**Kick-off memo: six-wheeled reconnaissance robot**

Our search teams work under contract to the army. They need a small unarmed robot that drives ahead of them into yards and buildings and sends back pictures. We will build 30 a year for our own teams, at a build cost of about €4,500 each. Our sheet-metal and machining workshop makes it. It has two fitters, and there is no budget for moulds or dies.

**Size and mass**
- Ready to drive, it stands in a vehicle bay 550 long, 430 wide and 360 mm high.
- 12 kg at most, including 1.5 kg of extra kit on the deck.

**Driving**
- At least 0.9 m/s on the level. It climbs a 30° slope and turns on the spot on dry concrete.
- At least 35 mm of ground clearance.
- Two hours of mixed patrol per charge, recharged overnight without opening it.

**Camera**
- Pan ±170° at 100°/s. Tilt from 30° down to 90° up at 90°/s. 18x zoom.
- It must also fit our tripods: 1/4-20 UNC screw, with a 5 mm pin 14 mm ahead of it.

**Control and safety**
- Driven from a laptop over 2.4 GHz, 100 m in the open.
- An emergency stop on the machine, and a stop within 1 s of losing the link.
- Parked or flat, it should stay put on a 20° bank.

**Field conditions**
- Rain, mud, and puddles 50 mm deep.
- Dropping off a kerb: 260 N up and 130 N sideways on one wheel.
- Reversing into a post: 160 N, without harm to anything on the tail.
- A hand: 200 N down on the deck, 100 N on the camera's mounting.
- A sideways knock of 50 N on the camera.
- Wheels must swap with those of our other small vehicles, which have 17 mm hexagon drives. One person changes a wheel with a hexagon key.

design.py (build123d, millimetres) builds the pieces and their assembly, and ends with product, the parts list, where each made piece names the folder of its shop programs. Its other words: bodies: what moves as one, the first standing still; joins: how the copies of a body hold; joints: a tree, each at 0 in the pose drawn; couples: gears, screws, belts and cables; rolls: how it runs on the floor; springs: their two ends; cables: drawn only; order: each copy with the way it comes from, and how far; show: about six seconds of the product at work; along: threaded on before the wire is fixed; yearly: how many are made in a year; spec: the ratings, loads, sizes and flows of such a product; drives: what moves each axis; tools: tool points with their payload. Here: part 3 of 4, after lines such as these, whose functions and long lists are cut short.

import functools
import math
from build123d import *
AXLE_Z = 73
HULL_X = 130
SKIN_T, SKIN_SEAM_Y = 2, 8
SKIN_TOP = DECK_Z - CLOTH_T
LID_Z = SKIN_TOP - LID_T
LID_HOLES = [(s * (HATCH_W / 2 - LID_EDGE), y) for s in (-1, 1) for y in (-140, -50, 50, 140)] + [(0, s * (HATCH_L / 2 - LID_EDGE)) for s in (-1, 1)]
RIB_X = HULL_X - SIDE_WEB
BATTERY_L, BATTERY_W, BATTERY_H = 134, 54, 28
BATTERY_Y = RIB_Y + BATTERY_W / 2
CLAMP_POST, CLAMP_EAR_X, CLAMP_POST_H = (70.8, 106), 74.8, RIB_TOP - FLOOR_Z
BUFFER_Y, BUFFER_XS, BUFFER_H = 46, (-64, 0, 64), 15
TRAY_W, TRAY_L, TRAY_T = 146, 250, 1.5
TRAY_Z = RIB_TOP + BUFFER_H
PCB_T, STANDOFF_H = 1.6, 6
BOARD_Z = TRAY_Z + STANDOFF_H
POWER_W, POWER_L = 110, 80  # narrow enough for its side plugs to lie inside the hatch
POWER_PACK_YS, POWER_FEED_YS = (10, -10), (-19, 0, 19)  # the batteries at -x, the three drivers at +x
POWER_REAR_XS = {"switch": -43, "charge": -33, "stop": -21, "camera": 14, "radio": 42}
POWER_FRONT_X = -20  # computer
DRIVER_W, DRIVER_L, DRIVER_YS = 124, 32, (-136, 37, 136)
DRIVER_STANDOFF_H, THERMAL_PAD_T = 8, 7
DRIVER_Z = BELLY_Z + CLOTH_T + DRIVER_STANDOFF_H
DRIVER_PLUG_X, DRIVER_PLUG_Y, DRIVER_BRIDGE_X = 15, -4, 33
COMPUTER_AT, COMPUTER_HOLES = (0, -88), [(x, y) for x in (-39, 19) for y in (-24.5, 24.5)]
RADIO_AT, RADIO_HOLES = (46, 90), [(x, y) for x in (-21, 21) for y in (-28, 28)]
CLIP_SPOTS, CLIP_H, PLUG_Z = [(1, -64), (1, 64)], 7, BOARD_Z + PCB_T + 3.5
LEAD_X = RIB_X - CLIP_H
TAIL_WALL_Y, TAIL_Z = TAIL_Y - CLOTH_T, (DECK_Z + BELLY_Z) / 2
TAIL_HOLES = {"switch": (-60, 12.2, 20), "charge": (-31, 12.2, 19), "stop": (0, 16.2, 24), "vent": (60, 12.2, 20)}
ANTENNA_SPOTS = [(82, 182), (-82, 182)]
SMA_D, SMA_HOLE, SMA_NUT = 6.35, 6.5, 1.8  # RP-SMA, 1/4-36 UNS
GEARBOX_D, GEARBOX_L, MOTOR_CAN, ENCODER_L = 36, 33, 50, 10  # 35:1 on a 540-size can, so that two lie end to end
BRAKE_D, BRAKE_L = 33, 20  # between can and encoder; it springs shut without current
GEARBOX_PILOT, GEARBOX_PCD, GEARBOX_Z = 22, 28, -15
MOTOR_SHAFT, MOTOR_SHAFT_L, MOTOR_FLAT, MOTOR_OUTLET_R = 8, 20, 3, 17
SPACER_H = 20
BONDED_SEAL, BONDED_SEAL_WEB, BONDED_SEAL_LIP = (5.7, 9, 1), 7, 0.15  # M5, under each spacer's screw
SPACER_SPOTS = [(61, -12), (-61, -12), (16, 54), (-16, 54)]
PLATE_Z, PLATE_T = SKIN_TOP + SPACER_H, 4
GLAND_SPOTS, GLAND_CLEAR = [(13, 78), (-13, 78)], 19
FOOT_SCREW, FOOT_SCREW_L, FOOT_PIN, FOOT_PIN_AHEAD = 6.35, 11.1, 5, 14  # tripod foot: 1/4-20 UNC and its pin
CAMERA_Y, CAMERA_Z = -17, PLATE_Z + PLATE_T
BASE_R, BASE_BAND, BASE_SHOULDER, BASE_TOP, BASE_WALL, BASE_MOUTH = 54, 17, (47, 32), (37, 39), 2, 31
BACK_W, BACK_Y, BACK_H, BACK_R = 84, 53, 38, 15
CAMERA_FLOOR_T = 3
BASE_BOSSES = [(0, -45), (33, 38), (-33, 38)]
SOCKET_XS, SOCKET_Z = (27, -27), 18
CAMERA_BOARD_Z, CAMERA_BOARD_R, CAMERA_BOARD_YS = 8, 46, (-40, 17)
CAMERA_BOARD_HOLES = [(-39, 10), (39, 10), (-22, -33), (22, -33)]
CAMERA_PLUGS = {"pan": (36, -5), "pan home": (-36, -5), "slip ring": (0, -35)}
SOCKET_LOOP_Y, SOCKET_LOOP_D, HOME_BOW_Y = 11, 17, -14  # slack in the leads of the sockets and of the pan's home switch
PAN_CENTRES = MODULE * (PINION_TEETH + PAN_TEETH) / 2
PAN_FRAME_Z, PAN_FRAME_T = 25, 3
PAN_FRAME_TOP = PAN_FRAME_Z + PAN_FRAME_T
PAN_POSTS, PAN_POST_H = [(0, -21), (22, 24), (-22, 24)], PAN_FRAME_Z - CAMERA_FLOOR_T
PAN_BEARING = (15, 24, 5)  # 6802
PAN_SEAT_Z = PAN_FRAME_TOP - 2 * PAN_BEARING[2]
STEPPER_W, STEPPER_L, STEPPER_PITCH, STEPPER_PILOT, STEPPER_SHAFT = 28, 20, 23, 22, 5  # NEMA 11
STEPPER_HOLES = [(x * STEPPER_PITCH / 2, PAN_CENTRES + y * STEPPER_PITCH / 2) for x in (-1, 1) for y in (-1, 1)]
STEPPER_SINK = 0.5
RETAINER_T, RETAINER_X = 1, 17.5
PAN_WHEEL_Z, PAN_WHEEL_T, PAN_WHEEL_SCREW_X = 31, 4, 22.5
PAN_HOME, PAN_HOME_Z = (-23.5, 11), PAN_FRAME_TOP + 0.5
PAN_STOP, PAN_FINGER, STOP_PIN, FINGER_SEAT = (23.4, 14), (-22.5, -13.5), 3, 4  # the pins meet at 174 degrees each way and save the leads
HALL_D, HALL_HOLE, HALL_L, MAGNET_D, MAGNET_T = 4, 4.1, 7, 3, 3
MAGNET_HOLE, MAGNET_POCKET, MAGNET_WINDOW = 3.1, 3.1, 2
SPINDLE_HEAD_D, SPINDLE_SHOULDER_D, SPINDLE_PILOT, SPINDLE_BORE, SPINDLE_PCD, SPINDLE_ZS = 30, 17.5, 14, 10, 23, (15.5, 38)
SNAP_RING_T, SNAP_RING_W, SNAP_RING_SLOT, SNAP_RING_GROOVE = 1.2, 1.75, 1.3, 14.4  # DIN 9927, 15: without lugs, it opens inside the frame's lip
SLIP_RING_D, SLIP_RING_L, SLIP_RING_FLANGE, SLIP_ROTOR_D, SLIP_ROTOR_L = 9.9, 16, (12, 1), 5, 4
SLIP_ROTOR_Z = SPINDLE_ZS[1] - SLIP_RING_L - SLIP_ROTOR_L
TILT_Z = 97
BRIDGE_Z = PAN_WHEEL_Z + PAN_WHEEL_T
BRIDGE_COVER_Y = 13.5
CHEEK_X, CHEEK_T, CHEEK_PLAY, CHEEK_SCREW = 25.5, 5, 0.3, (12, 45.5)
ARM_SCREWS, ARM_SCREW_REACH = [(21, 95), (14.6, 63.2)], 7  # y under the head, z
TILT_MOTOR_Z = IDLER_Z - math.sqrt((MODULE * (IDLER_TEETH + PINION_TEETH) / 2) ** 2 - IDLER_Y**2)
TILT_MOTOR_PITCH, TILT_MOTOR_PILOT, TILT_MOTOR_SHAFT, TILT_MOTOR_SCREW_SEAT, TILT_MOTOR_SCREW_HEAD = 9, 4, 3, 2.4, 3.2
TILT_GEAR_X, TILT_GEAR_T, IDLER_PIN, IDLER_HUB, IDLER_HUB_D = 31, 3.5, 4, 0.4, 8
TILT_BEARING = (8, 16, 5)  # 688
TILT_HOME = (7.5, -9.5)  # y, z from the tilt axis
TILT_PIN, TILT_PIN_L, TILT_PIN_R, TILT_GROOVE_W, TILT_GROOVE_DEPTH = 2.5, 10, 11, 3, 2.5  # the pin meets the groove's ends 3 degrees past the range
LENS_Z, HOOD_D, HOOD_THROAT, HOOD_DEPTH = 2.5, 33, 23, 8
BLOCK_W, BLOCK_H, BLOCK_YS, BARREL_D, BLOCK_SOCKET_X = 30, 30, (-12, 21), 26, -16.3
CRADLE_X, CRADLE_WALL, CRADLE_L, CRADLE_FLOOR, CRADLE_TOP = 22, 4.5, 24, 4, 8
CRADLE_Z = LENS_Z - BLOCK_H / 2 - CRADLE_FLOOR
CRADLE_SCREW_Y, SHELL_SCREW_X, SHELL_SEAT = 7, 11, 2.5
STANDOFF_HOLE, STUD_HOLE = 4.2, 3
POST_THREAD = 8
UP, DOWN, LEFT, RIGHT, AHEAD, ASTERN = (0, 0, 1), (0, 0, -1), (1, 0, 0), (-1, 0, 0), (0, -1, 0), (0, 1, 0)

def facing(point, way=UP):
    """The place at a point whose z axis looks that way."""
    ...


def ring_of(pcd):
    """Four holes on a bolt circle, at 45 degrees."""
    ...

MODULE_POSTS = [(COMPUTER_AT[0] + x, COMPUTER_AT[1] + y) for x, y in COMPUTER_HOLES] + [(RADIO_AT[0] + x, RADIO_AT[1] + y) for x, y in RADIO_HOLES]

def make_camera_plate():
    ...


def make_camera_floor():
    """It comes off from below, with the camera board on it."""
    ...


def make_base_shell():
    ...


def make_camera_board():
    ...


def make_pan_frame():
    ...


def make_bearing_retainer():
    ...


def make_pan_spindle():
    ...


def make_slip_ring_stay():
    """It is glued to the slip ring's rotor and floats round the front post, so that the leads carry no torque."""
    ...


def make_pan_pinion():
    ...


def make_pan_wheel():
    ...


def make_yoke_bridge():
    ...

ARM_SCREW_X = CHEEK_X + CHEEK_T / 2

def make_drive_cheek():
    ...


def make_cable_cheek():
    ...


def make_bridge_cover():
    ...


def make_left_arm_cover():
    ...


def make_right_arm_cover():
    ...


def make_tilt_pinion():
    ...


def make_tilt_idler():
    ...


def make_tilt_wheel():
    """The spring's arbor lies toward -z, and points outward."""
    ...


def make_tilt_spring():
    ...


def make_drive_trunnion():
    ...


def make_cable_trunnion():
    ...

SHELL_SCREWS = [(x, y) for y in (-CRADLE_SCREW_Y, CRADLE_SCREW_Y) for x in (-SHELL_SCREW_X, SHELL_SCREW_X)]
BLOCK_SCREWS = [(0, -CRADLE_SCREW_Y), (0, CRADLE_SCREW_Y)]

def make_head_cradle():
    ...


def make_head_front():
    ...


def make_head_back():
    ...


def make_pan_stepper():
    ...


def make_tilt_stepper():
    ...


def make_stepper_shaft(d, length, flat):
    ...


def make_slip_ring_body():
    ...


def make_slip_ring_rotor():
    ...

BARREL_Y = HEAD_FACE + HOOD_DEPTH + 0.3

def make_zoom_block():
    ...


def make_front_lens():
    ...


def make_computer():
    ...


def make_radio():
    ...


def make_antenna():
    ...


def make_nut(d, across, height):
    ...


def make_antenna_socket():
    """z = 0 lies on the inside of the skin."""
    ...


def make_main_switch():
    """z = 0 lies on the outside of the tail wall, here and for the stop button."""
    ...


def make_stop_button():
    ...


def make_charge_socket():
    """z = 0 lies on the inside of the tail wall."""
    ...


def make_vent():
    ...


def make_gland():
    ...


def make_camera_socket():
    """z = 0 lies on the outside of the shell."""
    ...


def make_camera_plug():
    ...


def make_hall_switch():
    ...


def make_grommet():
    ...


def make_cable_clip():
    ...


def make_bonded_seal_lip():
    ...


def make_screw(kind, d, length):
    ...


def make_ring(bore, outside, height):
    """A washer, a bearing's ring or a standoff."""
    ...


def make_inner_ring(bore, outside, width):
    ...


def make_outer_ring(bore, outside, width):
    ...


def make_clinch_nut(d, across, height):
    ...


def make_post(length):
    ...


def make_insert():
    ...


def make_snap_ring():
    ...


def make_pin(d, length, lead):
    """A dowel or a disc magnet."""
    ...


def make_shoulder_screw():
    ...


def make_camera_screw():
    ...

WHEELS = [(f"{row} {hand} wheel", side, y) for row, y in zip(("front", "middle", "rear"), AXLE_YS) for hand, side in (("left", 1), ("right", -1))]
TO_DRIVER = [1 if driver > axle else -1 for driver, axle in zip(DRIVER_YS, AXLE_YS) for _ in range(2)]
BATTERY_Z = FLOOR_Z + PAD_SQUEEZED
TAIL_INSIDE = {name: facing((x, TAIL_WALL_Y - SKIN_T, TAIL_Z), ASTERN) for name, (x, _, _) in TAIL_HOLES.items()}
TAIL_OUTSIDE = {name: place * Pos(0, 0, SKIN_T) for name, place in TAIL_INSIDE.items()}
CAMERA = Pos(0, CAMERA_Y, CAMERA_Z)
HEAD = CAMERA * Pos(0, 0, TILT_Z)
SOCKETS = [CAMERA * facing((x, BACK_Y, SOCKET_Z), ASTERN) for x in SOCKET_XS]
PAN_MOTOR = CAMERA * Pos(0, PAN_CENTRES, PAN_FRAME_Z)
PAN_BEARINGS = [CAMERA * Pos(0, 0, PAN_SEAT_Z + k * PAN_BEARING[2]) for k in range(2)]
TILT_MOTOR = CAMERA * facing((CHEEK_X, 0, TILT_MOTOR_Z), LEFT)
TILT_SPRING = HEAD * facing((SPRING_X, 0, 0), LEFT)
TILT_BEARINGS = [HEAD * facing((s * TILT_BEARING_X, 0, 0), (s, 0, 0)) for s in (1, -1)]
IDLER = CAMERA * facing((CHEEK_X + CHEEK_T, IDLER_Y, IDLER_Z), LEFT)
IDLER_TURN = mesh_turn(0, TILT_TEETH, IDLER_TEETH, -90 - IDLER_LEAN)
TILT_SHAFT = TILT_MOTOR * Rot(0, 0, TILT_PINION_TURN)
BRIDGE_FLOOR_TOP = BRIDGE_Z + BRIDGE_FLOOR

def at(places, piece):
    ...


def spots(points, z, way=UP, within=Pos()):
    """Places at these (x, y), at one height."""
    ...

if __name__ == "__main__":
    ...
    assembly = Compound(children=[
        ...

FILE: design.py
        *at(spots(MODULE_POSTS, TRAY_Z), make_ring(2.5, STANDOFF_HOLE, STANDOFF_H)),  # Module standoff
        Pos(*COMPUTER_AT, BOARD_Z) * make_computer(),  # Computer-1
        Pos(*RADIO_AT, BOARD_Z) * make_radio(),  # Radio-1
        *at(spots(MODULE_POSTS, BOARD_Z + PCB_T), make_screw("ISO7380", 2.5, 6)),  # Module screw
        *at([facing((side * RIB_X, y, PLUG_Z), (-side, 0, 0)) for side, y in CLIP_SPOTS], make_cable_clip()),  # Cable clip
        TAIL_OUTSIDE["switch"] * make_main_switch(),  # Main switch-1
        TAIL_OUTSIDE["stop"] * make_stop_button(),  # Stop button-1
        TAIL_INSIDE["charge"] * make_charge_socket(),  # Charge socket-1
        *at([TAIL_INSIDE["switch"] * Rot(180, 0, 0), TAIL_OUTSIDE["charge"]], make_nut(12, 14, 2)),  # Panel nut
        TAIL_INSIDE["stop"] * Rot(180, 0, 0) * make_nut(16, 19, 2.5),  # Stop button nut-1
        TAIL_OUTSIDE["vent"] * make_vent(),  # Vent-1
        *at(spots(GLAND_SPOTS, SKIN_TOP), make_gland()),  # Gland
        *at([*spots(GLAND_SPOTS, LID_Z, DOWN), TAIL_INSIDE["vent"] * Rot(180, 0, 0)], make_nut(12, 15, 2.8)),  # Lock nut
        *at(spots(ANTENNA_SPOTS, SKIN_TOP - SKIN_T), make_antenna_socket()),  # Antenna socket
        *at(spots(ANTENNA_SPOTS, SKIN_TOP), make_nut(SMA_D, 7.9, SMA_NUT)),  # Antenna nut
        *at(spots(ANTENNA_SPOTS, SKIN_TOP + SMA_NUT), make_antenna()),  # Antenna

        *at(spots(SPACER_SPOTS, SKIN_TOP), make_nut(5, 8, SPACER_H)),  # Spacer
        *at(spots(SPACER_SPOTS, LID_Z, DOWN), make_ring(BONDED_SEAL_WEB, *BONDED_SEAL[1:])),  # Bonded seal ring
        *at(spots(SPACER_SPOTS, LID_Z, DOWN), make_bonded_seal_lip()),  # Bonded seal lip
        *at(spots(SPACER_SPOTS, LID_Z - BONDED_SEAL[2], DOWN), make_screw("ISO7380", 5, 10)),  # Spacer screw
        Pos(0, 0, PLATE_Z) * make_camera_plate(),  # Camera plate-1
        *at(spots(SPACER_SPOTS, CAMERA_Z), make_screw("ISO4762", 5, 10)),  # Plate screw
        Pos(0, CAMERA_Y - FOOT_PIN_AHEAD, PLATE_Z) * make_pin(FOOT_PIN, 8, 0.5),  # Camera pin-1
        facing((0, CAMERA_Y, PLATE_Z), DOWN) * make_camera_screw(),  # Camera screw-1
        CAMERA * make_camera_floor(),  # Camera floor-1
        CAMERA * Pos(0, 0, CAMERA_FLOOR_T) * make_clinch_nut(FOOT_SCREW, 11.2, 4.3),  # Foot nut-1
        CAMERA * make_base_shell(),  # Base shell-1
        *at(spots(BASE_BOSSES, CAMERA_FLOOR_T, DOWN, CAMERA), make_insert()),  # Shell insert
        *at(spots(BASE_BOSSES + PAN_POSTS, 0, DOWN, CAMERA), make_screw("ISO10642", 3, 8)),  # Floor screw
        SOCKETS[0] * make_camera_socket(),  # Camera socket-1
        SOCKETS[1] * make_camera_socket(),  # Feed socket-1
        *at([socket * facing((0, 0, -BASE_WALL), DOWN) for socket in SOCKETS], make_nut(8, 10, 2)),  # Socket nut
        SOCKETS[0] * make_camera_plug(),  # Video plug-1
        SOCKETS[1] * make_camera_plug(),  # Feed plug-1
        *at(spots(CAMERA_BOARD_HOLES, 0, UP, CAMERA), make_ring(3, STANDOFF_HOLE, CAMERA_BOARD_Z)),  # Camera board standoff
        CAMERA * Pos(0, 0, CAMERA_BOARD_Z) * make_camera_board(),  # Camera board-1
        *at(spots(CAMERA_BOARD_HOLES, CAMERA_BOARD_Z + PCB_T, UP, CAMERA), make_screw("ISO7380", 3, 6)),  # Camera board screw

        *at(spots(PAN_POSTS, CAMERA_FLOOR_T, UP, CAMERA), make_post(PAN_POST_H)),  # Pan post
        CAMERA * make_pan_frame(),  # Pan frame-1
        *at(spots(PAN_POSTS, PAN_FRAME_TOP, UP, CAMERA), make_screw("ISO10642", 3, 8)),  # Pan frame screw
        PAN_MOTOR * make_pan_stepper(),  # Pan motor-1
        PAN_MOTOR * make_stepper_shaft(STEPPER_SHAFT, BRIDGE_Z - PAN_FRAME_Z, PAN_WHEEL_T),  # Pan motor shaft-1
        *at(spots(STEPPER_HOLES, PAN_FRAME_TOP - STEPPER_SINK, UP, CAMERA), make_screw("ISO10642", 2.5, 5)),  # Pan motor screw
        CAMERA * Pos(0, PAN_CENTRES, PAN_WHEEL_Z) * make_pan_pinion(),  # Pan pinion-1
        *at(PAN_BEARINGS, make_outer_ring(*PAN_BEARING)),  # Pan bearing outer ring
        *at(PAN_BEARINGS, make_inner_ring(*PAN_BEARING)),  # Pan bearing inner ring
        CAMERA * Pos(0, 0, PAN_FRAME_TOP) * make_bearing_retainer(),  # Bearing retainer-1
        *at(spots([(RETAINER_X, 0), (-RETAINER_X, 0)], PAN_FRAME_TOP + RETAINER_T, UP, CAMERA), make_screw("ISO7380", 2.5, 4)),  # Retainer screw
        CAMERA * make_pan_spindle(),  # Pan spindle-1
        CAMERA * Pos(0, 0, PAN_SEAT_Z - SNAP_RING_SLOT + 0.05) * make_snap_ring(),  # Spindle circlip-1
        CAMERA * Pos(0, 0, SPINDLE_ZS[1]) * make_slip_ring_body(),  # Slip ring body-1
        CAMERA * Pos(0, 0, SLIP_ROTOR_Z) * make_slip_ring_rotor(),  # Slip ring rotor-1
        CAMERA * make_slip_ring_stay(),  # Slip ring stay-1
        CAMERA * Pos(0, 0, PAN_WHEEL_Z) * make_pan_wheel(),  # Pan wheel-1
        *at(spots([(PAN_WHEEL_SCREW_X, 0), (-PAN_WHEEL_SCREW_X, 0)], PAN_WHEEL_Z, DOWN, CAMERA), make_screw("ISO7380", 2.5, 8)),  # Pan wheel screw
        *at([CAMERA * Pos(*PAN_HOME, PAN_HOME_Z), HEAD * facing((0.5 - CHEEK_X, *TILT_HOME), LEFT)], make_hall_switch()),  # Home switch
        *at([CAMERA * Pos(*PAN_HOME, BRIDGE_Z - MAGNET_POCKET), HEAD * facing((-CRADLE_X, *TILT_HOME), LEFT)], make_pin(MAGNET_D, MAGNET_T, 0.2)),  # Home magnet
        CAMERA * facing((*PAN_STOP, PAN_WHEEL_Z - 0.5), DOWN) * make_pin(STOP_PIN, 6, 0.3),  # Pan stop-1
        CAMERA * facing((*PAN_FINGER, BRIDGE_Z + FINGER_SEAT), DOWN) * make_pin(STOP_PIN, 10, 0.3),  # Pan finger-1

        CAMERA * make_yoke_bridge(),  # Yoke bridge-1
        *at(spots(ring_of(SPINDLE_PCD), BRIDGE_FLOOR_TOP, UP, CAMERA), make_screw("ISO7380", 3, 8)),  # Bridge screw
        CAMERA * make_drive_cheek(),  # Drive cheek-1
        CAMERA * make_cable_cheek(),  # Cable cheek-1
        CAMERA * facing((-CHEEK_X, 0, TILT_MOTOR_Z), LEFT) * make_grommet(),  # Grommet-1
        *at([CAMERA * facing((s * (CHEEK_X + CHEEK_T), y * CHEEK_SCREW[0], CHEEK_SCREW[1]), (s, 0, 0)) for s in (1, -1) for y in (1, -1)], make_screw("ISO10642", 3, 10)),  # Cheek screw
        CAMERA * make_bridge_cover(),  # Bridge cover-1
        *at(spots([(0, BRIDGE_COVER_Y), (0, -BRIDGE_COVER_Y)], BRIDGE_FLOOR_TOP + SHELL_SEAT, UP, CAMERA), make_screw("ISO7380", 2.5, 6)),  # Bridge cover screw
        CAMERA * make_left_arm_cover(),  # Left arm cover-1
        CAMERA * make_right_arm_cover(),  # Right arm cover-1
        *at([CAMERA * facing((s * ARM_SCREW_X, y, z), ASTERN) for s in (1, -1) for y, z in ARM_SCREWS], make_screw("ISO7380", 2.5, 6)),  # Arm cover screw

        TILT_MOTOR * make_tilt_stepper(),  # Tilt motor-1
        TILT_SHAFT * make_stepper_shaft(TILT_MOTOR_SHAFT, TILT_GEAR_X + TILT_GEAR_T - CHEEK_X, TILT_GEAR_T),  # Tilt motor shaft-1
        *at(spots([(TILT_MOTOR_PITCH / 2, 0), (-TILT_MOTOR_PITCH / 2, 0)], TILT_MOTOR_SCREW_SEAT, UP, TILT_MOTOR), make_screw("ISO4762", 1.6, 4)),  # Tilt motor screw
        TILT_SHAFT * Pos(0, 0, TILT_GEAR_X - CHEEK_X) * make_tilt_pinion(),  # Tilt pinion-1
        IDLER * Pos(0, 0, TILT_GEAR_X - CHEEK_X - CHEEK_T) * Rot(0, 0, IDLER_TURN) * make_tilt_idler(),  # Tilt idler-1
        IDLER * make_shoulder_screw(),  # Idler screw-1
        HEAD * facing((TILT_GEAR_X + TILT_GEAR_T, 0, 0), RIGHT) * make_tilt_wheel(),  # Tilt wheel-1
        TILT_SPRING * make_tilt_spring(),  # Tilt spring-1
        HEAD * facing((TILT_GEAR_X + TILT_GEAR_T, 0, 0), LEFT) * make_ring(3.2, 9, 0.8),  # Tilt wheel washer-1
        HEAD * facing((TILT_GEAR_X + TILT_GEAR_T + 0.8, 0, 0), LEFT) * make_screw("ISO7380", 3, 6),  # Tilt wheel screw-1
        *at(TILT_BEARINGS, make_outer_ring(*TILT_BEARING)),  # Tilt bearing outer ring
        *at(TILT_BEARINGS, make_inner_ring(*TILT_BEARING)),  # Tilt bearing inner ring
        HEAD * facing((0, 0, 0), LEFT) * make_drive_trunnion(),  # Drive trunnion-1
        HEAD * facing((0, 0, 0), RIGHT) * make_cable_trunnion(),  # Cable trunnion-1
        HEAD * make_head_cradle(),  # Head cradle-1
        HEAD * facing((CRADLE_X - CRADLE_WALL, 0, -TILT_PIN_R), LEFT) * make_pin(TILT_PIN, TILT_PIN_L, 0.25),  # Tilt stop-1
        HEAD * make_zoom_block(),  # Zoom block-1
        HEAD * facing((0, BARREL_Y, LENS_Z), AHEAD) * make_front_lens(),  # Front lens-1
        *at(spots(BLOCK_SCREWS, CRADLE_Z, DOWN, HEAD), make_screw("ISO7380", 2.5, 8)),  # Block screw
        HEAD * make_head_front(),  # Head front-1
        HEAD * make_head_back(),  # Head back-1
        *at(spots(SHELL_SCREWS, CRADLE_Z - SHELL_SEAT, DOWN, HEAD), make_screw("ISO7380", 2.5, 6)),  # Head screw
    ])


# The product


def made(name, material, finish, **more):
    return {name: {"folder": name.lower().replace(" ", "_"), "material": material, "finish": finish, **more}}


def standard(size, *names, **more):
    return {name: {"bought": size, **more} for name in names}


def bought(name, sold_as, material, finish, grams, *threads, **more):
    return {name: {"bought": sold_as, "material": material, "finish": finish, "grams": grams, **({"threads": list(threads)} if threads else {}), **more}}


def thread(male, d, pitch, z0, z1, x=0, y=0):
    return {"male": male, "d": d, "pitch": pitch, "from": [x, y, z0], "to": [x, y, z1]}


def post(name, length):
    ends = thread(False, 3, 0.5, 0, POST_THREAD), thread(False, 3, 0.5, length, length - POST_THREAD)
    return bought(name, f"hexagon post M3 x {length}, tapped at both ends, 5.5 across flats", "aluminium", "aluminium", round(0.06 * length, 1), *ends)


def copies(name, last, first=1):
    return [f"{name}-{k}" for k in range(first, last + 1)]


def share(name, n, each):
    """The copies that belong to the n-th of several like groups."""
    return copies(name, n * each, (n - 1) * each + 1)


def put(names, way, travel):
    return {"put": [names] if isinstance(names, str) else names, "from": way, "travel": travel}


def steer(names, *moves):
    return {"put": [names] if isinstance(names, str) else names, "path": moves}


def group(name, first, *steps):
    return {"group": name, "steps": [{"put": [first] if isinstance(first, str) else first}, *steps]}


def joined(how, names, other):
    return [[name, other, how] for name in names]


SHEET, PLATE, STEEL, BRASS, ACETAL = "aluminium 5052-H32", "aluminium 6061-T6", "stainless steel 303", "brass C360", "acetal (POM)"
OLIVE, CAMERA_BLACK = "#55583f paint", "#26272b paint"
GEAR_MOTOR = "planetary gear motor 36 mm short can, 12 V, 35:1, 130 rpm, 1 N m, encoder, spring-applied brake 0.05 N m, 12 V, 3 W"
PAN_STEPPER = "NEMA stepper motor 11, 28 x 20, shaft 5 with flat, 0.02 N m, 0.5 A"
TILT_STEPPER = "geared stepper motor 15 mm, 9 V, 0.2 A, 1:30, 0.035 N m, shaft 3 with flat"
TRUCK_TYRE = "model truck tyre 146 x 79 for 3.2 inch rims, with foam insert"
BLIND_NUT = "blind clinch nut BS-M3-1"
ZOOM_BLOCK = "network camera block, 18x zoom, 9 V, 3 W"
SLIP_RING = "capsule slip ring 10 mm, twelve ways, 1 A, gold contacts, for 100 Mbit Ethernet"
SEALING_WASHER = "bonded seal M5, 5.7 x 9 x 1, nitrile"

PIECES = {
    **made("Hull skin", SHEET, OLIVE),
    **made("Left side plate", PLATE, OLIVE),
    **made("Right side plate", PLATE, OLIVE),
    **made("Deck frame", SHEET, OLIVE),
    **made("Deck lid", SHEET, OLIVE),
    **made("Lid gasket", "foam", "black foam"),
    **made("Cross rib", SHEET, "aluminium"),
    **made("Hull cover", "fabric", "#7b7c5c fabric"),
    **made("Skid", SHEET, "aluminium"),
    **made("Tail guard", SHEET, OLIVE),
    **made("Heat block", PLATE, "aluminium"),
    **made("Motor mount", PLATE, "aluminium"),
    **made("Drive dog", PLATE, "aluminium"),
    **made("Coupling ring", BRASS, "brass"),
    **made("Bearing housing", PLATE, "aluminium"),
    **made("Stub axle", STEEL, "stainless steel"),
    **made("Hexagon hub", PLATE, "aluminium"),
    **made("Rim", "PA12", "#f0f0e6 plastic"),
    **made("Battery clamp", SHEET, "aluminium"),
    **made("Battery pad", "foam", "black foam"),
    **made("Electronics tray", SHEET, "aluminium"),
    **made("Power board", "FR4", "green"),
    **made("Driver board", "FR4", "green"),
    **made("Camera board", "FR4", "green"),
    **made("Camera plate", SHEET, "#22a862 paint"),
    **made("Camera floor", SHEET, "aluminium"),
    **made("Base shell", "PA12", CAMERA_BLACK),
    **made("Pan frame", PLATE, "aluminium"),
    **made("Bearing retainer", "stainless steel 304", "stainless steel"),
    **made("Pan spindle", PLATE, "aluminium", threads=[thread(False, 3, 0.5, BRIDGE_Z, PAN_WHEEL_Z, x, y) for x, y in ring_of(SPINDLE_PCD)]),
    **made("Slip ring stay", "PA12", "white plastic"),
    **made("Pan pinion", BRASS, "brass"),
    **made("Pan wheel", ACETAL, "white plastic"),
    **made("Yoke bridge", PLATE, "aluminium"),
    **made("Drive cheek", PLATE, CAMERA_BLACK),
    **made("Cable cheek", PLATE, CAMERA_BLACK),
    **made("Bridge cover", "PA12", CAMERA_BLACK),
    **made("Left arm cover", "PA12", CAMERA_BLACK),
    **made("Right arm cover", "PA12", CAMERA_BLACK),
    **made("Tilt pinion", BRASS, "brass"),
    **made("Tilt idler", ACETAL, "white plastic"),
    **made("Tilt wheel", ACETAL, "white plastic"),
    **made("Tilt spring", "stainless spring steel 301", "stainless steel"),
    **made("Drive trunnion", STEEL, "stainless steel"),
    **made("Cable trunnion", STEEL, "stainless steel"),
    **made("Head cradle", PLATE, "aluminium"),
    **made("Head front", "PA12", CAMERA_BLACK),
    **made("Head back", "PA12", CAMERA_BLACK),

    **bought("Wheel gearbox", GEAR_MOTOR, "steel and zinc", "steel", 130, *[thread(False, 3, 0.5, 0, -7, x, y) for x, y in ring_of(GEARBOX_PCD)]),
    **bought("Wheel motor", GEAR_MOTOR, "zinc steel", "grey zinc steel", 270),
    **bought("Gearbox shaft", GEAR_MOTOR, "steel C45", "steel", 10),
    **bought("Tyre", TRUCK_TYRE, "rubber", "#2c2c2e rubber", 190),
    **bought("Tyre foam", TRUCK_TYRE, "foam", "grey foam", 20),
    **bought("Battery", "lithium-ion battery block, four flat cells in a hard case, 14.4 V, 4 Ah, 20 A, with protection board, balancer and thermistor", "lithium cells in ABS case", "#2456a8 plastic", 400),
    **bought("Computer", "single-board computer 85 x 56, 5 V, 7 W, with heat spreader", "FR4", "#1f6b3a plastic", 60),
    **bought("Radio", "wireless router module 2.4 GHz, two antennas, two network ports, 9 V, 4 W", "FR4", "#1f6b3a plastic", 40),
    **bought("Antenna", "dipole antenna 2.4 GHz, 5 dBi, RP-SMA", "TPE over brass", "#1c1c1e plastic", 22, thread(False, SMA_D, 0.706, 0, 7)),
    **bought("Antenna socket", "RP-SMA bulkhead socket, right angle, sealed, 50 ohm", "brass", "gold", 4, thread(True, SMA_D, 0.706, 0, 10)),
    **bought("Main switch", "panel push button 12 mm, latching, flush, 2 A, IP67", "stainless steel and PBT", "stainless steel", 8, thread(True, 12, 0.75, 0, -12)),
    **bought("Stop button", "emergency stop button 16 mm, short body, 29 mm head, twist release, 1 NC, 2 A 24 V dc, IP67", "PA6", "#c0281e plastic", 14, thread(True, 16, 1, 0, -10)),

    **bought("Charge socket", "panel socket M12, two poles, 4 A, IP67", "nickel brass", "nickel", 9, thread(True, 12, 0.75, 0, 9.5)),
    **bought("Vent", "membrane vent plug M12x1.5, IP68", "PA6", "black plastic", 3, thread(True, 12, 1.5, 0, -8)),
    **bought("Buffer", "rubber buffer 15 x 15 M4, male and female", "rubber", "black rubber", 7.6, thread(True, 4, 0.7, 0, -10), thread(False, 4, 0.7, BUFFER_H, BUFFER_H - 4)),
    **bought("Grommet", "rubber grommet for a 10 mm hole, 10 x 7, 1.5 mm panel", "rubber", "black rubber", 0.7, flexible=True),
    **bought("Thermal pad", "thermal gap pad 12 x 18 x 7, 3 W/mK", "silicone", "#8a93a8 rubber", 4.2),
    **bought("Heat pad", "thermal gap pad 25 x 25 x 5, soft, 3 W/mK", "silicone", "#8a93a8 rubber", 8.7),
    **bought("Slip ring body", SLIP_RING, "PC and gold-plated brass", "black plastic", 3),
    **bought("Slip ring rotor", SLIP_RING, "PC and gold-plated brass", "black plastic", 0.5),
    **bought("Pan motor", PAN_STEPPER, "steel and aluminium", "blackened steel", 58, *[thread(False, 2.5, 0.45, 0, -3, x, y - PAN_CENTRES) for x, y in STEPPER_HOLES]),
    **bought("Pan motor shaft", PAN_STEPPER, "stainless steel", "steel", 2),
    **bought("Tilt motor", TILT_STEPPER, "steel and brass", "zinc steel", 12, *[thread(False, 1.6, 0.35, 0, -2.1, s * TILT_MOTOR_PITCH / 2) for s in (1, -1)]),
    **bought("Tilt motor shaft", TILT_STEPPER, "stainless steel", "steel", 0.7),
    **bought("Zoom block", ZOOM_BLOCK, "PC and glass", "black plastic", 70, *[thread(False, 2.5, 0.45, LENS_Z - BLOCK_H / 2, LENS_Z - BLOCK_H / 2 + 5, x, y) for x, y in BLOCK_SCREWS]),
    **bought("Front lens", ZOOM_BLOCK, "glass", "#4a4fa8 glass", 2),
    **bought("Home switch", "Hall switch, smooth barrel 4 x 7, 3.3 V, three leads", "PBT", "black plastic", 0.3),
    **bought("Camera socket", "panel socket M8, four poles, IP67", "nickel brass", "nickel", 5, thread(True, 8, 0.75, 0, -9), thread(True, 8, 1, 2, 8)),
    **bought("Feed socket", "panel socket M8, five poles, B-coded, IP67", "nickel brass", "nickel", 5, thread(True, 8, 0.75, 0, -9), thread(True, 8, 1, 2, 8)),
    **bought("Video plug", "cable plug M8, four poles, moulded, grey", "TPU", "#d8d8d2 plastic", 4, thread(False, 8, 1, 2.5, 8)),
    **bought("Feed plug", "cable plug M8, five poles, B-coded, moulded, black", "TPU", "black plastic", 4, thread(False, 8, 1, 2.5, 8)),
    **bought("Shaft seal", "rotary shaft seal 10 x 22 x 7, type AS, nbr", "rubber", "black rubber", 4.6),
    **bought("Axle circlip", "bore circlip DIN 472 24 x 1.2, groove 25.2 x 1.3", "spring steel", "blackened spring steel", 1.4, flexible=True),
    **bought("Spindle circlip", "shaft snap ring DIN 9927 15 x 1.2, groove 14.4 x 1.3", "spring steel", "blackened spring steel", 0.8, flexible=True),
    **bought("Bonded seal ring", SEALING_WASHER, "zinc steel", "zinc steel", 0.2),
    **bought("Bonded seal lip", SEALING_WASHER, "rubber", "black rubber", 0.02),
    **bought("Hub pin", "slotted spring pin ISO 8752 3 x 16, heavy duty, 6.32 kN", "spring steel", "oiled spring steel", 0.5, flexible=True),
    **bought("Rivet", "sealed blind rivet 4 x 8, dome, aluminium, grip 3 to 5", "aluminium AlMg3.5", "aluminium", 0.7, set=True),
    **bought("Wheel washer", "thick washer DIN7349 M5, 15 x 2, zinc steel", "mild steel", "zinc steel", 2.4),
    **bought("Tilt wheel washer", "large or penny washer ISO7093 M3, 9 x 0.8, zinc steel", "mild steel", "zinc steel", 0.35),
    **bought("Spacer", "hexagon spacer M5 x 20, tapped through, 8 across flats, nickel-plated brass", "brass", "nickel", 6.8, thread(False, 5, 0.8, 0, 10), thread(False, 5, 0.8, SPACER_H, 10)),
    **bought("Camera screw", "camera screw 1/4-20 x 7/16, long head with hexagon socket", "stainless steel", "stainless steel", 11, thread(True, FOOT_SCREW, 1.27, 0, -FOOT_SCREW_L)),
    **bought("Driver standoff", "blind clinch standoff BSO-M3-8", "zinc steel", "zinc steel", 0.7, thread(False, 3, 0.5, DRIVER_STANDOFF_H, DRIVER_STANDOFF_H - 4)),
    **bought("Lid nut", BLIND_NUT, "stainless steel", "stainless steel", 0.9, thread(False, 3, 0.5, -0.97, 4.33)),
    **bought("Skid nut", BLIND_NUT, "stainless steel", "stainless steel", 0.9, thread(False, 3, 0.5, -0.97, 4.33)),
    **bought("Guard nut", BLIND_NUT, "stainless steel", "stainless steel", 0.9, thread(False, 3, 0.5, -0.97, 4.33)),
    **post("Clamp post", CLAMP_POST_H),
    **post("Pan post", PAN_POST_H),
    **bought("Cable clip", "self-adhesive cable clip 12 x 12, for a cable of 5", "PA6", "black plastic", 0.5),
    **bought("Foot nut", "self-clinching nut 1/4-20", "steel", "zinc steel", 2.5, thread(False, FOOT_SCREW, 1.27, 4.3, -0.9)),
    **bought("Idler screw", "shoulder screw 4 x 4, M3, 12.9", "alloy steel 12.9", "blackened steel", 1.5, thread(True, 3, 0.5, 0, -4.5)),
    **bought("Panel nut", "thin panel nut M12x0.75, hexagon 14, 2 thick, brass", "brass", "nickel", 1, thread(False, 12, 0.75, 0, 2)),
    **bought("Stop button nut", "thin panel nut M16x1, hexagon 19, 2.5 thick, brass", "brass", "nickel", 2.6, thread(False, 16, 1, 0, 2.5)),
    **bought("Lock nut", "thin panel nut M12x1.5, hexagon 15, 2.8 thick, brass", "brass", "nickel", 2.3, thread(False, 12, 1.5, 0, 2.8)),
    **bought("Antenna nut", "thin panel nut 1/4-36, hexagon 7.9, 1.8 thick, brass", "brass", "nickel", 0.4, thread(False, SMA_D, 0.706, 0, SMA_NUT)),
    **bought("Socket nut", "thin panel nut M8x0.75, hexagon 10, 2 thick, brass", "brass", "nickel", 0.7, thread(False, 8, 0.75, 0, 2)),

    **standard("BEARING 6901", "Wheel bearing outer ring", "Wheel bearing inner ring"),
    **standard("BEARING 6802", "Pan bearing outer ring", "Pan bearing inner ring"),
    **standard("BEARING 688", "Tilt bearing outer ring", "Tilt bearing inner ring"),
    **standard("ORING 38x1.5", "O-ring"),
    **standard("ORING 34x1.5", "Housing O-ring"),
    **standard("GLAND M12", "Gland", finish="black plastic"),
    **standard("MAGNET 3x3", "Home magnet"),
    **standard("ISO2338 5x8", "Camera pin"),
    **standard("ISO2338 2.5x10", "Tilt stop"),
    **standard("ISO2338 3x6", "Pan stop"),
    **standard("ISO2338 3x10", "Pan finger"),
    **standard("INSERT M3x5", "Shell insert"),
    **standard("CLINCH M3", "Clamp nut"),
    **standard("STUD M3x6", "Clamp stud"),
    **standard("CLINCH M4", "Buffer nut"),
    **standard("STANDOFF M2.5x6", "Module standoff"),
    **standard("STANDOFF M3x6", "Power board standoff"),
    **standard("STANDOFF M3x8", "Camera board standoff"),
    **standard("ISO4026 M4x4", "Axle set screw"),
    **standard("ISO4762 M1.6x4", "Tilt motor screw"),
    **standard("ISO4762 M3x8", "Gearbox screw"),
    **standard("ISO4762 M4x12", "Housing screw"),
    **standard("ISO4762 M5x10", "Plate screw", finish="stainless steel"),
    **standard("ISO7380 M2.5x4", "Retainer screw"),
    **standard("ISO7380 M2.5x6", "Module screw"),
    **standard("ISO7380 M2.5x6", "Bridge cover screw", "Arm cover screw", "Head screw", finish="blackened steel"),
    **standard("ISO7380 M2.5x8", "Pan wheel screw", "Block screw"),
    **standard("ISO7380 M3x5", "Driver screw"),
    **standard("ISO7380 M3x6", "Clamp screw", "Power board screw", "Camera board screw", "Tilt wheel screw"),
    **standard("ISO7380 M3x8", "Bridge screw"),
    **standard("ISO7380 M3x8", "Guard screw", finish="stainless steel"),
    **standard("ISO7380 M4x5", "Tray screw"),
    **standard("ISO7380 M5x8", "Wheel screw", finish="stainless steel"),
    **standard("ISO7380 M5x10", "Spacer screw", finish="stainless steel"),
    **standard("ISO10642 M2.5x5", "Pan motor screw"),
    **standard("ISO10642 M3x8", "Lid screw", "Skid screw", "Floor screw", "Pan frame screw"),
    **standard("ISO10642 M3x10", "Cheek screw"),
}

WHEEL_PARTS = ["Gearbox shaft", "Drive dog", "Axle set screw", "Coupling ring", "Stub axle", "Hexagon hub", "Hub pin", "Rim", "Tyre", "Tyre foam", "Wheel washer", "Wheel screw"]
BODIES = {
    "hull": ["Hull skin-1"],
    **{name: [f"{part}-{n}" for part in WHEEL_PARTS] + share("Wheel bearing inner ring", n, 2) for n, (name, _, _) in enumerate(WHEELS, 1)},
    "pan rotor": ["Pan motor shaft-1", "Pan pinion-1"],
    "yoke": [
        "Pan spindle-1", "Spindle circlip-1", *copies("Pan bearing inner ring", 2), "Pan wheel-1", *copies("Pan wheel screw", 2), "Home magnet-1", "Pan finger-1",
        "Yoke bridge-1", *copies("Bridge screw", 4), "Drive cheek-1", "Cable cheek-1", "Grommet-1", *copies("Cheek screw", 4), *copies("Tilt bearing outer ring", 2),
        "Tilt motor-1", *copies("Tilt motor screw", 2), "Idler screw-1", "Home switch-2", "Slip ring body-1", "Tilt spring-1",
        "Bridge cover-1", *copies("Bridge cover screw", 2), "Left arm cover-1", "Right arm cover-1", *copies("Arm cover screw", 4),
    ],
    "tilt rotor": ["Tilt motor shaft-1", "Tilt pinion-1"],
    "idler": ["Tilt idler-1"],
    "head": [
        "Head cradle-1", "Drive trunnion-1", "Cable trunnion-1", *copies("Tilt bearing inner ring", 2), "Tilt wheel-1", "Tilt wheel washer-1", "Tilt wheel screw-1",
        "Zoom block-1", "Front lens-1", *copies("Block screw", 2), "Head front-1", "Head back-1", *copies("Head screw", 4), "Home magnet-2", "Tilt stop-1",
    ],
}

CLINCHED = [
    *joined("press", copies("Driver standoff", 12) + copies("Skid nut", 4) + copies("Guard nut", 4) + copies("Clamp stud", 4), "Hull skin-1"),
    *joined("press", copies("Lid nut", 10), "Deck frame-1"),
    *[join for n in (1, 2) for join in joined("press", share("Buffer nut", n, 3) + share("Clamp nut", n, 2), f"Cross rib-{n}")],
    *joined("press", copies("Power board standoff", 6) + copies("Module standoff", 8), "Electronics tray-1"),
    *joined("press", ["Foot nut-1", *copies("Camera board standoff", 4)], "Camera floor-1"),
    *joined("press", copies("Shell insert", 3), "Base shell-1"),
]

LOCKED = [
    *[join for n, (_, side, _) in enumerate(WHEELS, 1) for join in [
        [f"Axle set screw-{n}", f"Drive dog-{n}", "glue"],
        [f"Wheel screw-{n}", f"Stub axle-{n}", "glue"],
        *joined("glue", share("Gearbox screw", n, 4), f"Wheel gearbox-{n}"),
        *joined("glue", share("Housing screw", n, 4), "Left side plate-1" if side > 0 else "Right side plate-1"),
    ]],
    ["Idler screw-1", "Drive cheek-1", "glue"],
    ["Tilt wheel screw-1", "Drive trunnion-1", "glue"],
]

STUCK = [
    *joined("glue", copies("Battery pad", 2), "Hull skin-1"),
    *[[f"Battery pad-{n + 2}", f"Battery clamp-{n}", "glue"] for n in (1, 2)],
    *[join for n in (1, 2, 3) for join in joined("glue", share("Thermal pad", n, 2), f"Driver board-{n}")],
    *[[f"Heat pad-{n}", f"Heat block-{n}", "glue"] for n in (1, 2)],
    *[[f"Cable clip-{n}", "Left side plate-1" if side > 0 else "Right side plate-1", "glue"] for n, (side, _) in enumerate(CLIP_SPOTS, 1)],
]

JOINS = [
    *CLINCHED, *LOCKED, *STUCK,
    *joined("weld", ["Left side plate-1", "Right side plate-1", "Deck frame-1"], "Hull skin-1"),
    *[join for n in range(1, 7) for join in [
        [f"Shaft seal-{n}", f"Bearing housing-{n}", "press"],
        *joined("press", share("Wheel bearing inner ring", n, 2) + [f"Hub pin-{n}"], f"Stub axle-{n}"),
        [f"Tyre-{n}", f"Rim-{n}", "glue"],
    ]],
    *joined("glue", copies("Heat block", 2), "Deck lid-1"),  # heat-conducting epoxy, on bare metal
    ["Camera pin-1", "Camera plate-1", "press"],
    ["Front lens-1", "Zoom block-1", "glue"],
    *joined("press", [*copies("Pan bearing outer ring", 2), "Pan stop-1"], "Pan frame-1"),
    *joined("press", copies("Pan bearing inner ring", 2), "Pan spindle-1"),
    ["Pan finger-1", "Yoke bridge-1", "press"],
    ["Pan pinion-1", "Pan motor shaft-1", "glue"],  # the flats carry the torque; a medium retaining compound lets the pinions be drawn off
    ["Tilt pinion-1", "Tilt motor shaft-1", "glue"],
    ["Slip ring body-1", "Pan spindle-1", "glue"],
    ["Slip ring stay-1", "Slip ring rotor-1", "glue"],
    ["Tilt stop-1", "Head cradle-1", "press"],
    ["Tilt bearing outer ring-1", "Drive cheek-1", "press"],
    ["Tilt bearing outer ring-2", "Cable cheek-1", "press"],
    *joined("press", ["Tilt bearing inner ring-1", "Head cradle-1"], "Drive trunnion-1"),
    *joined("press", ["Tilt bearing inner ring-2", "Head cradle-1"], "Cable trunnion-1"),
    ["Home switch-1", "Pan frame-1", "glue"],
    ["Home switch-2", "Cable cheek-1", "glue"],
    ["Home magnet-2", "Head cradle-1", "glue"],
]


def bearing(kind, n):
    return [f"{kind} bearing outer ring-{n}", f"{kind} bearing inner ring-{n}"]


def wheel_drive_steps(n, side):
    """Gear motor and bearing housing are built aside, go in straight from outside, the lead first, and share four screws."""
    out, inward = (side, 0, 0), (-side, 0, 0)
    return [
        group(
            f"motor {n}", [f"Wheel gearbox-{n}", f"Wheel motor-{n}", f"Gearbox shaft-{n}"],
            put(f"Drive dog-{n}", out, 20),
            put(f"Axle set screw-{n}", UP, 20),
            put(f"Motor mount-{n}", out, 25),
            put(share("Gearbox screw", n, 4), out, 30),
            put(f"Coupling ring-{n}", out, 10),
            put(f"O-ring-{n}", inward, 135),
        ),
        put(f"@motor {n}", out, 135),
        group(f"axle {n}", f"Stub axle-{n}", put(bearing("Wheel", 2 * n - 1), inward, 15), put(bearing("Wheel", 2 * n), out, 35)),
        group(
            f"housing {n}", f"Bearing housing-{n}",
            put(f"@axle {n}", inward, 65),
            put(f"Axle circlip-{n}", inward, 15),
            put(f"Shaft seal-{n}", out, 30),
            put(f"Hexagon hub-{n}", out, 20),
            put(f"Hub pin-{n}", UP, 25),
            put(f"Housing O-ring-{n}", inward, 10),
        ),
        put(f"@housing {n}", out, 15),
        put(share("Housing screw", n, 4), out, 75),
    ]


def wheel_steps(n, side):
    out = (side, 0, 0)
    return [
        group(f"wheel {n}", f"Rim-{n}", put([f"Tyre-{n}", f"Tyre foam-{n}"], out, 85)),
        put(f"@wheel {n}", out, 65),
        put(f"Wheel washer-{n}", out, 25),
        put(f"Wheel screw-{n}", out, 35),
    ]


HULL_STEPS = [
    {"put": ["Hull skin-1"]},
    put(copies("Driver standoff", 12) + copies("Clamp stud", 4), DOWN, 10),
    steer(copies("Skid nut", 4), (0, 0, 10), (200, 0, 0)),
    steer(copies("Guard nut", 4), (0, -10, 0), (240, 0, 0)),
    steer("Deck frame-1", (0, 0, -5), (240, 0, 0)),
    put("Right side plate-1", RIGHT, 20),
    *[step for n in (1, 2) for step in (
        group(f"rib {n}", f"Cross rib-{n}", put(share("Buffer nut", n, 3) + share("Clamp nut", n, 2), DOWN, 40)),
        put(f"@rib {n}", LEFT, 260),
    )],
    put("Left side plate-1", LEFT, 20),
    put(copies("Rivet", 4), LEFT, 15),
    put(copies("Rivet", 8, 5), RIGHT, 15),
    *[steer(f"Lid nut-{n}", (0, 0, -3), (-x / 4, -y / 4, 0), (0, 0, 25)) for n, (x, y) in enumerate(LID_HOLES, 1)],
    *[step for n, (lift, along) in enumerate(((5, 10), (3, -37), (3, -10)), 1) for step in (
        group(f"driver {n}", f"Driver board-{n}", put(share("Thermal pad", n, 2), DOWN, 10)),
        steer(f"@driver {n}", (0, 0, lift), (0, along, 0), (0, 0, 80)),
    )],
    put(copies("Driver screw", 12), UP, 80),
    steer("Charge socket-1", (0, -100, 0), (0, 0, 55)),
    put(["Main switch-1", "Stop button-1", "Vent-1", "Panel nut-2"], ASTERN, 30),
    steer(["Panel nut-1", "Stop button nut-1", "Lock nut-3"], (0, -100, 0), (0, 0, 55)),
    *[step for n, (_, side, _) in enumerate(WHEELS, 1) for step in wheel_drive_steps(n, side)],
    *[steer(f"Antenna socket-{n}", (0, 0, -15), (-x / 3, -60, 0), (0, 0, 45)) for n, (x, _) in enumerate(ANTENNA_SPOTS, 1)],
    put(copies("Antenna nut", 2), UP, 15),
    *[steer(f"Cable clip-{n}", (-65 * side, 0, 0), (0, 0, 25)) for n, (side, _) in enumerate(CLIP_SPOTS, 1)],
    put(copies("Clamp post", 4), UP, 80),
    put(copies("Battery pad", 2), UP, 80),
    put(copies("Battery", 2), UP, 80),
    *[step for n in (1, 2) for step in (group(f"clamp {n}", f"Battery clamp-{n}", put(f"Battery pad-{n + 2}", DOWN, 20)), put(f"@clamp {n}", UP, 60))],
    put(copies("Clamp screw", 8), UP, 50),
    put(copies("Buffer", 6), UP, 55),
    group(
        "tray", "Electronics tray-1",
        put(copies("Power board standoff", 6) + copies("Module standoff", 8), DOWN, 10),
        put(["Power board-1", "Computer-1", "Radio-1"], UP, 20),
        put(copies("Power board screw", 6) + copies("Module screw", 8), UP, 25),
    ),
    put("@tray", UP, 35),
    put(copies("Tray screw", 6), UP, 35),
    put("Lid gasket-1", UP, 10),
    group(
        "lid", "Deck lid-1",
        put(copies("Spacer", 4) + copies("Gland", 2), UP, 15),
        *[put([f"Bonded seal ring-{n}", f"Bonded seal lip-{n}"], DOWN, 10) for n in range(1, 5)],
        put(copies("Spacer screw", 4) + copies("Lock nut", 2) + copies("Heat block", 2), DOWN, 15),
        put(copies("Heat pad", 2), DOWN, 15),
    ),
    put("@lid", UP, 25),
    put(copies("Lid screw", 10), UP, 15),
    {"put": ["Hull cover-1"], "in_place": "wound"},  # laid over spacers and glands, then wrapped round
    put("Skid-1", DOWN, 10),
    put(copies("Skid screw", 4), DOWN, 15),
    put("Tail guard-1", DOWN, 55),
    put(copies("Guard screw", 4), ASTERN, 35),
]

CAMERA_STEPS = [
    group("pan wheel", "Pan wheel-1", put("Home magnet-1", UP, 10)),
    group(
        "spindle", "Pan spindle-1",
        put("Yoke bridge-1", UP, 10),
        put(copies("Bridge screw", 4), UP, 20),
        put("Pan finger-1", DOWN, 25),
        put("@pan wheel", DOWN, 25),
        put(copies("Pan wheel screw", 2), DOWN, 25),
        put(["Slip ring body-1", "Slip ring rotor-1"], UP, 35),
    ),
    group(
        "floor", "Camera floor-1",
        put(copies("Camera board standoff", 4), DOWN, 15),
        put("Foot nut-1", UP, 15),
        put("Camera board-1", UP, 15),
        put(copies("Camera board screw", 4), UP, 15),
    ),
    group(
        "shell", "Base shell-1",
        put(copies("Shell insert", 3), DOWN, 10),
        put(["Camera socket-1", "Feed socket-1"], ASTERN, 15),
        steer(copies("Socket nut", 2), (0, -25, 0), (0, 0, -30)),
    ),
    group(
        "drive cheek", "Drive cheek-1",
        put([*bearing("Tilt", 1)], RIGHT, 10),
        put(["Tilt motor-1", "Tilt motor shaft-1"], RIGHT, 15),
        put(copies("Tilt motor screw", 2), LEFT, 10),
        put("Tilt pinion-1", LEFT, 10),
    ),
    group("cable cheek", "Cable cheek-1", put(bearing("Tilt", 2), LEFT, 10), put("Home switch-2", RIGHT, 10), put("Grommet-1", LEFT, 10)),
    group(
        "head", "Head cradle-1",
        put(["Drive trunnion-1", "Tilt stop-1"], LEFT, 15),
        put(["Cable trunnion-1", "Home magnet-2"], RIGHT, 10),
        put(["Zoom block-1", "Front lens-1"], UP, 30),
        put(copies("Block screw", 2), DOWN, 15),
        put("Head back-1", ASTERN, 35),
        put("Head front-1", AHEAD, 35),
        put(copies("Head screw", 4), DOWN, 15),
    ),
    group(
        "camera", "Pan frame-1",
        put("Pan stop-1", UP, 10),
        put(["Pan motor-1", "Pan motor shaft-1"], DOWN, 20),
        put(copies("Pan motor screw", 4), UP, 10),
        put("Pan pinion-1", UP, 10),
        put("Home switch-1", DOWN, 15),
        put(bearing("Pan", 1), UP, 15),
        put(bearing("Pan", 2), UP, 10),
        put("Bearing retainer-1", UP, 10),
        put(copies("Retainer screw", 2), UP, 10),
        put(copies("Pan post", 3), DOWN, 25),
        put(copies("Pan frame screw", 3), UP, 15),
        put("@spindle", UP, 25),
        put("Spindle circlip-1", DOWN, 20),
        put("Slip ring stay-1", DOWN, 25),
        put("@floor", DOWN, 20),  # its plugs are in the open until the shell is on
        put(copies("Floor screw", 6, 4), DOWN, 15),
        put("@shell", UP, 55),
        put(copies("Floor screw", 3), DOWN, 15),
        put("@drive cheek", LEFT, 55),
        put(copies("Cheek screw", 2), LEFT, 40),  # the tilt motor is plugged in the open bridge
        steer("Bridge cover-1", (0, 0, 20), (-60, 0, 0)),
        put(copies("Bridge cover screw", 2), UP, 80),
        put("@head", RIGHT, 40),
        put("@cable cheek", RIGHT, 35),
        put(copies("Cheek screw", 4, 3), RIGHT, 40),
        put("Tilt idler-1", LEFT, 25),
        put("Idler screw-1", LEFT, 30),
        put("Tilt wheel-1", LEFT, 25),
        put("Tilt wheel washer-1", LEFT, 25),
        put("Tilt wheel screw-1", LEFT, 30),
        put("Tilt spring-1", LEFT, 25),
        put("Left arm cover-1", LEFT, 35),
        put("Right arm cover-1", RIGHT, 35),  # over the plugs of zoom block and home switch
        put(copies("Arm cover screw", 4), ASTERN, 15),
    ),
    group("mount", "Camera plate-1", put("Camera pin-1", UP, 10), put("@camera", UP, 55), put("Camera screw-1", DOWN, 15)),
    put("@mount", UP, 25),
    put(copies("Plate screw", 4), UP, 60),
    put(["Video plug-1", "Feed plug-1"], ASTERN, 10),
]


def cable(d, finish, *legs):
    """A lead over these corners, each rounded to 3.3 diameters. A leg is a body and the corners that lie on it."""
    bodies, corners = zip(*[(body, Vector(corner)) for body, *corners in legs for corner in corners])
    ways = [(b - a).normalized() for a, b in zip(corners, corners[1:])]
    through = [(bodies[0], corners[0], ways[0])]
    for body, corner, before, after in zip(bodies[1:], corners[1:], ways, ways[1:]):
        lead = 3.3 * d * math.tan(math.radians(before.get_angle(after)) / 2)
        through += [(body, corner - lead * before, before), (body, corner + lead * after, after)] if lead > 0.2 else [(body, corner, after)]
    through.append((bodies[-1], corners[-1], ways[-1]))
    return {"d": d, "finish": finish, "through": [[body, tuple(point), tuple(way)] for body, point, way in through]}


def hull_cable(d, finish, *corners):
    return cable(d, finish, ("hull", *corners))


def camera_cable(d, finish, *legs):
    """As cable, in the camera's own coordinates."""
    return cable(d, finish, *[(body, *[(x, y + CAMERA_Y, z + CAMERA_Z) for x, y, z in corners]) for body, *corners in legs])


def driver_feed(plug_y, row, *over):
    """From the power board's edge down to the end of a driver board."""
    x, z = over[-1][0], DRIVER_Z + PCB_T + 3.7
    return hull_cable(5, "red rubber", (POWER_W / 2, plug_y, PLUG_Z), *over, (x, row, z), (DRIVER_W / 2, row, z))


def battery_lead(plug_y, end):
    """Over the rib, and under the lid's nuts."""
    x, y, z = -87, end * BATTERY_Y, BATTERY_Z + 9
    over = (x, end * 72, 90), (x, plug_y + end * 28, 90)
    return hull_cable(5, "red rubber", (-BATTERY_L / 2, y, z), (x, y, z), *over, (x, plug_y, PLUG_Z), (-POWER_W / 2, plug_y, PLUG_Z))


def motor_lead(side, y, row, way):
    outlet_x, x, plug_y = HULL_X + GEARBOX_Z - GEARBOX_L - MOTOR_CAN - BRAKE_L - ENCODER_L / 2, side * DRIVER_PLUG_X, row + DRIVER_PLUG_Y
    return hull_cable(3.6, "grey rubber", (side * outlet_x, y + way * MOTOR_OUTLET_R, AXLE_Z), (x, plug_y, AXLE_Z), (x, plug_y, DRIVER_Z + PCB_T + 7))


def tail_lead(name, d, finish, depth, corner_y):
    """From a fitting in the tail wall, up behind the rear motors and over the tray to the power board."""
    x = TAIL_HOLES[name][0]
    return hull_cable(d, finish, (x, TAIL_WALL_Y - depth, TAIL_Z), (x, corner_y, TAIL_Z), (x, corner_y, PLUG_Z), (POWER_REAR_XS[name], 150, PLUG_Z), POWER_REAR[name])


def socket_lead(x):
    """It lies in a loop, so that it is plugged into the camera board while the shell is still lifted."""
    out, front, rear, low = x + math.copysign(SOCKET_LOOP_D, x), SOCKET_LOOP_Y, SOCKET_LOOP_Y + SOCKET_LOOP_D, BOARD_LEVEL + 0.5
    loop = (x, front, SOCKET_Z), (out, front, SOCKET_Z), (out, rear, low), (x, rear, low)
    return camera_cable(2.5, "black rubber", ("hull", (x, BACK_Y - 9, SOCKET_Z), *loop, (x, CAMERA_BOARD_YS[1], low)))


def camera_plug(name):
    return (*CAMERA_PLUGS[name], CAMERA_BOARD_Z + PCB_T + 4.3)


POWER_REAR = {name: (x, POWER_L / 2 - 3, PLUG_Z) for name, x in POWER_REAR_XS.items()}
PLUG_ENDS = [(x, CAMERA_Y + BACK_Y + 22, CAMERA_Z + SOCKET_Z) for x in SOCKET_XS]
LOOP_Z = TRAY_Z + TRAY_T + 4
BOARD_LEVEL = CAMERA_BOARD_Z + PCB_T + 1.5
HALL_Y, HALL_Z = TILT_HOME[0], TILT_Z + TILT_HOME[1]
HOME_BOW = [(PAN_HOME[0], HOME_BOW_Y), (CAMERA_PLUGS["pan home"][0], HOME_BOW_Y), CAMERA_PLUGS["pan home"]]
SLIP_RING_TOP = SPINDLE_ZS[1] + SLIP_RING_FLANGE[1]

# The electrics. Plugs of different circuits differ in kind or in their number of ways, and the boards are varnished.
# Battery rail, 14.4 V, 14 A rated and 24 A peak: two blocks in parallel, each on 1.5 mm2 with an XT30 plug and a 15 A fuse of its own,
#   then a power transistor and a shunt. The main switch only pulls that transistor's gate. The charge socket joins the rail
#   ahead of it, through a 3 A fuse and a diode; the charger gives 2 A.
# Motor rails, 14.4 V, 7.4 A peak for each axle: a 10 A fuse, and two cores of 0.5 mm2 a pole in each driver feed.
# Stop line, 14.4 V, 0.1 A: through a 0.5 A fuse, the stop button and the watchdog's transistor to every driver board and the camera.
#   Without it all gate drivers are off, and each driver board's relay drops, parts both motors from their bridges and shorts their
#   windings. The wheel brakes lose their current too and spring shut. So the robot stays put when stopped, switched off or flat.
# Wheel brakes, 12 V, 3 W: a transistor each on the driver boards, fed by the motor rail and enabled by the stop line.
#   Full voltage opens a brake, and half then holds it off. All shut when the robot has stood for a second.
# 5 V for the computer, 9 V for the radio, 9 V for the camera: three step-down converters of 3 A, each behind a 3 A fuse.
# 3.3 V, 0.1 A, a regulator on each board: controllers, bus drivers, encoders and home switches.
# Wheel motors, 2 A rated and 3.7 A peak: a bridge of four transistors each, on the driver board of their axle. A shunt and a
#   comparator limit the current, and between pulses the bridge brakes. Pulses and encoders have timers of their own, and the pulses
#   are limited to the motors' 12 V. All six leads are alike: two cores of 0.5 mm2, each on two pins of the plug, four for the encoder and two for the brake.
# Pan and tilt steppers, 0.5 and 0.2 A: one DRV8848 each on the camera board, which also reads both home switches.
# Slip ring, twelve ways: 9 V, ground and two network pairs for the zoom block, four for the tilt motor, two for its home switch.
#   The block's lead lies in a loop in the right arm, and passes the hollow trunnion.
#   Leads through glands, grommet and trunnion get their plug housings after threading.
# Control: one RS-485 pair joins the power board and the drivers; the black camera cable has a pair and a bus driver of its own.
#   Each pair has a TVS array at every plug.
# Video: the white camera cable runs to the radio, and a patch cable from there to the computer.
CABLES = [
    battery_lead(POWER_PACK_YS[0], 1),
    battery_lead(POWER_PACK_YS[1], -1),
    tail_lead("switch", 2.5, "black rubber", 18, 192.5),
    tail_lead("charge", 3, "red rubber", 12, 196),
    tail_lead("stop", 2.5, "yellow rubber", 20, 190.5),
    driver_feed(POWER_FEED_YS[0], DRIVER_YS[0], (LEAD_X, POWER_FEED_YS[0], PLUG_Z), (LEAD_X, -80, PLUG_Z)),
    driver_feed(POWER_FEED_YS[1], DRIVER_YS[1], (87, POWER_FEED_YS[1], PLUG_Z), (89, 34, 93)),
    driver_feed(POWER_FEED_YS[2], DRIVER_YS[2], (LEAD_X, POWER_FEED_YS[2], PLUG_Z), (LEAD_X, 80, PLUG_Z)),
    *[motor_lead(side, y, DRIVER_YS[k // 2], TO_DRIVER[k]) for k, (_, side, y) in enumerate(WHEELS)],
    hull_cable(4, "black rubber", (POWER_FRONT_X, -POWER_L / 2, PLUG_Z), (POWER_FRONT_X, COMPUTER_AT[1] + 27, PLUG_Z)),
    hull_cable(2.5, "black rubber", POWER_REAR["radio"], (POWER_REAR_XS["radio"], RADIO_AT[1] - 31, PLUG_Z)),
    hull_cable(3.5, "blue rubber", (43.5, -71, 107), (58, -71, 107), (58, -50, 110), (36, -28, 110), (36, 28, 110), (58, 50, 110), (58, RADIO_AT[1] - 31, 107)),
    hull_cable(1.8, "#b07a50 rubber", (60, 113, 103), (60, 130, 103), (ANTENNA_SPOTS[0][0], 160, 111), (ANTENNA_SPOTS[0][0], ANTENNA_SPOTS[0][1] - 3, 111)),
    hull_cable(1.8, "#b07a50 rubber", (50, 113, 103), (50, 130, 103), (50, 150, 111), (ANTENNA_SPOTS[1][0], 150, 111), (ANTENNA_SPOTS[1][0], ANTENNA_SPOTS[1][1] - 3, 111)),
    hull_cable(  # both camera cables lie in a loop on the tray, so that the lid lifts far enough to unplug them
        4, "black rubber", PLUG_ENDS[1], (SOCKET_XS[1], 66, PLUG_ENDS[1][2]), (-16, 88, 180), (15, 88, 180), (*GLAND_SPOTS[0], 147), (*GLAND_SPOTS[0], LOOP_Z),
        (GLAND_SPOTS[0][0], 145, LOOP_Z), (-22, 145, LOOP_Z), (-22, 56, LOOP_Z), (POWER_REAR_XS["camera"], 56, PLUG_Z), POWER_REAR["camera"],
    ),
    hull_cable(
        3.5, "#e6e6de rubber", PLUG_ENDS[0], (SOCKET_XS[0], 72, PLUG_ENDS[0][2]), (9, 69, 175), (9, 69, 198), (*GLAND_SPOTS[1], 198), (*GLAND_SPOTS[1], 100),
        (-14, 100, 100), (-16, 138, 107), (8, 138, 107), (8, 102, 106), (RADIO_AT[0] - 25, 102, 106),
    ),
    *[socket_lead(x) for x in SOCKET_XS],
    camera_cable(1.8, "grey rubber", ("hull", (STEPPER_W / 2, 31, 22), (CAMERA_PLUGS["pan"][0], 31, 22), (*CAMERA_PLUGS["pan"], 22), camera_plug("pan"))),
    camera_cable(  # this lead and the next lie in bows, so that the floor drops far enough to unplug them
        1.2, "grey rubber",
        ("hull", (*PAN_HOME, PAN_HOME_Z - HALL_L), (*PAN_HOME, 16.5), *[(x, y, 20) for x, y in HOME_BOW], camera_plug("pan home")),
    ),
    camera_cable(
        2, "black rubber",
        ("hull", (0, 0, SLIP_ROTOR_Z), (0, 0, BOARD_LEVEL), (12, 0, BOARD_LEVEL), (26, 0, 21), (24, -30, 21), (*CAMERA_PLUGS["slip ring"], 21), camera_plug("slip ring")),
    ),
    camera_cable(1.4, "grey rubber", ("yoke", (5.5, 0, TILT_MOTOR_Z), (0.7, 0, TILT_MOTOR_Z), (0.7, 0, SLIP_RING_TOP))),
    camera_cable(1.2, "grey rubber", ("yoke", (0.5 - CHEEK_X - HALL_L, HALL_Y, HALL_Z), (-36.2, HALL_Y, HALL_Z), (-34.5, 2, TILT_MOTOR_Z), (-2, 2, TILT_MOTOR_Z), (-2, 2, SLIP_RING_TOP))),
    camera_cable(
        1.6, "black rubber",
        ("head", (BLOCK_SOCKET_X, BLOCK_YS[1] + 3, TILT_Z), (BLOCK_SOCKET_X, -1, TILT_Z)),
        ("yoke", (-36, 0, TILT_Z), (-36, 0, TILT_Z + 12), (-36, -13, TILT_Z + 12), (-36, -13, TILT_Z - 15), (-34.5, -2, 68), (-34.5, -2, TILT_MOTOR_Z), (-2, -2, TILT_MOTOR_Z), (-2, -2, SLIP_RING_TOP)),
    ),
]

PAN_AXIS, TILT_AXIS = (0, CAMERA_Y, CAMERA_Z + BRIDGE_Z), (0, CAMERA_Y, CAMERA_Z + TILT_Z)
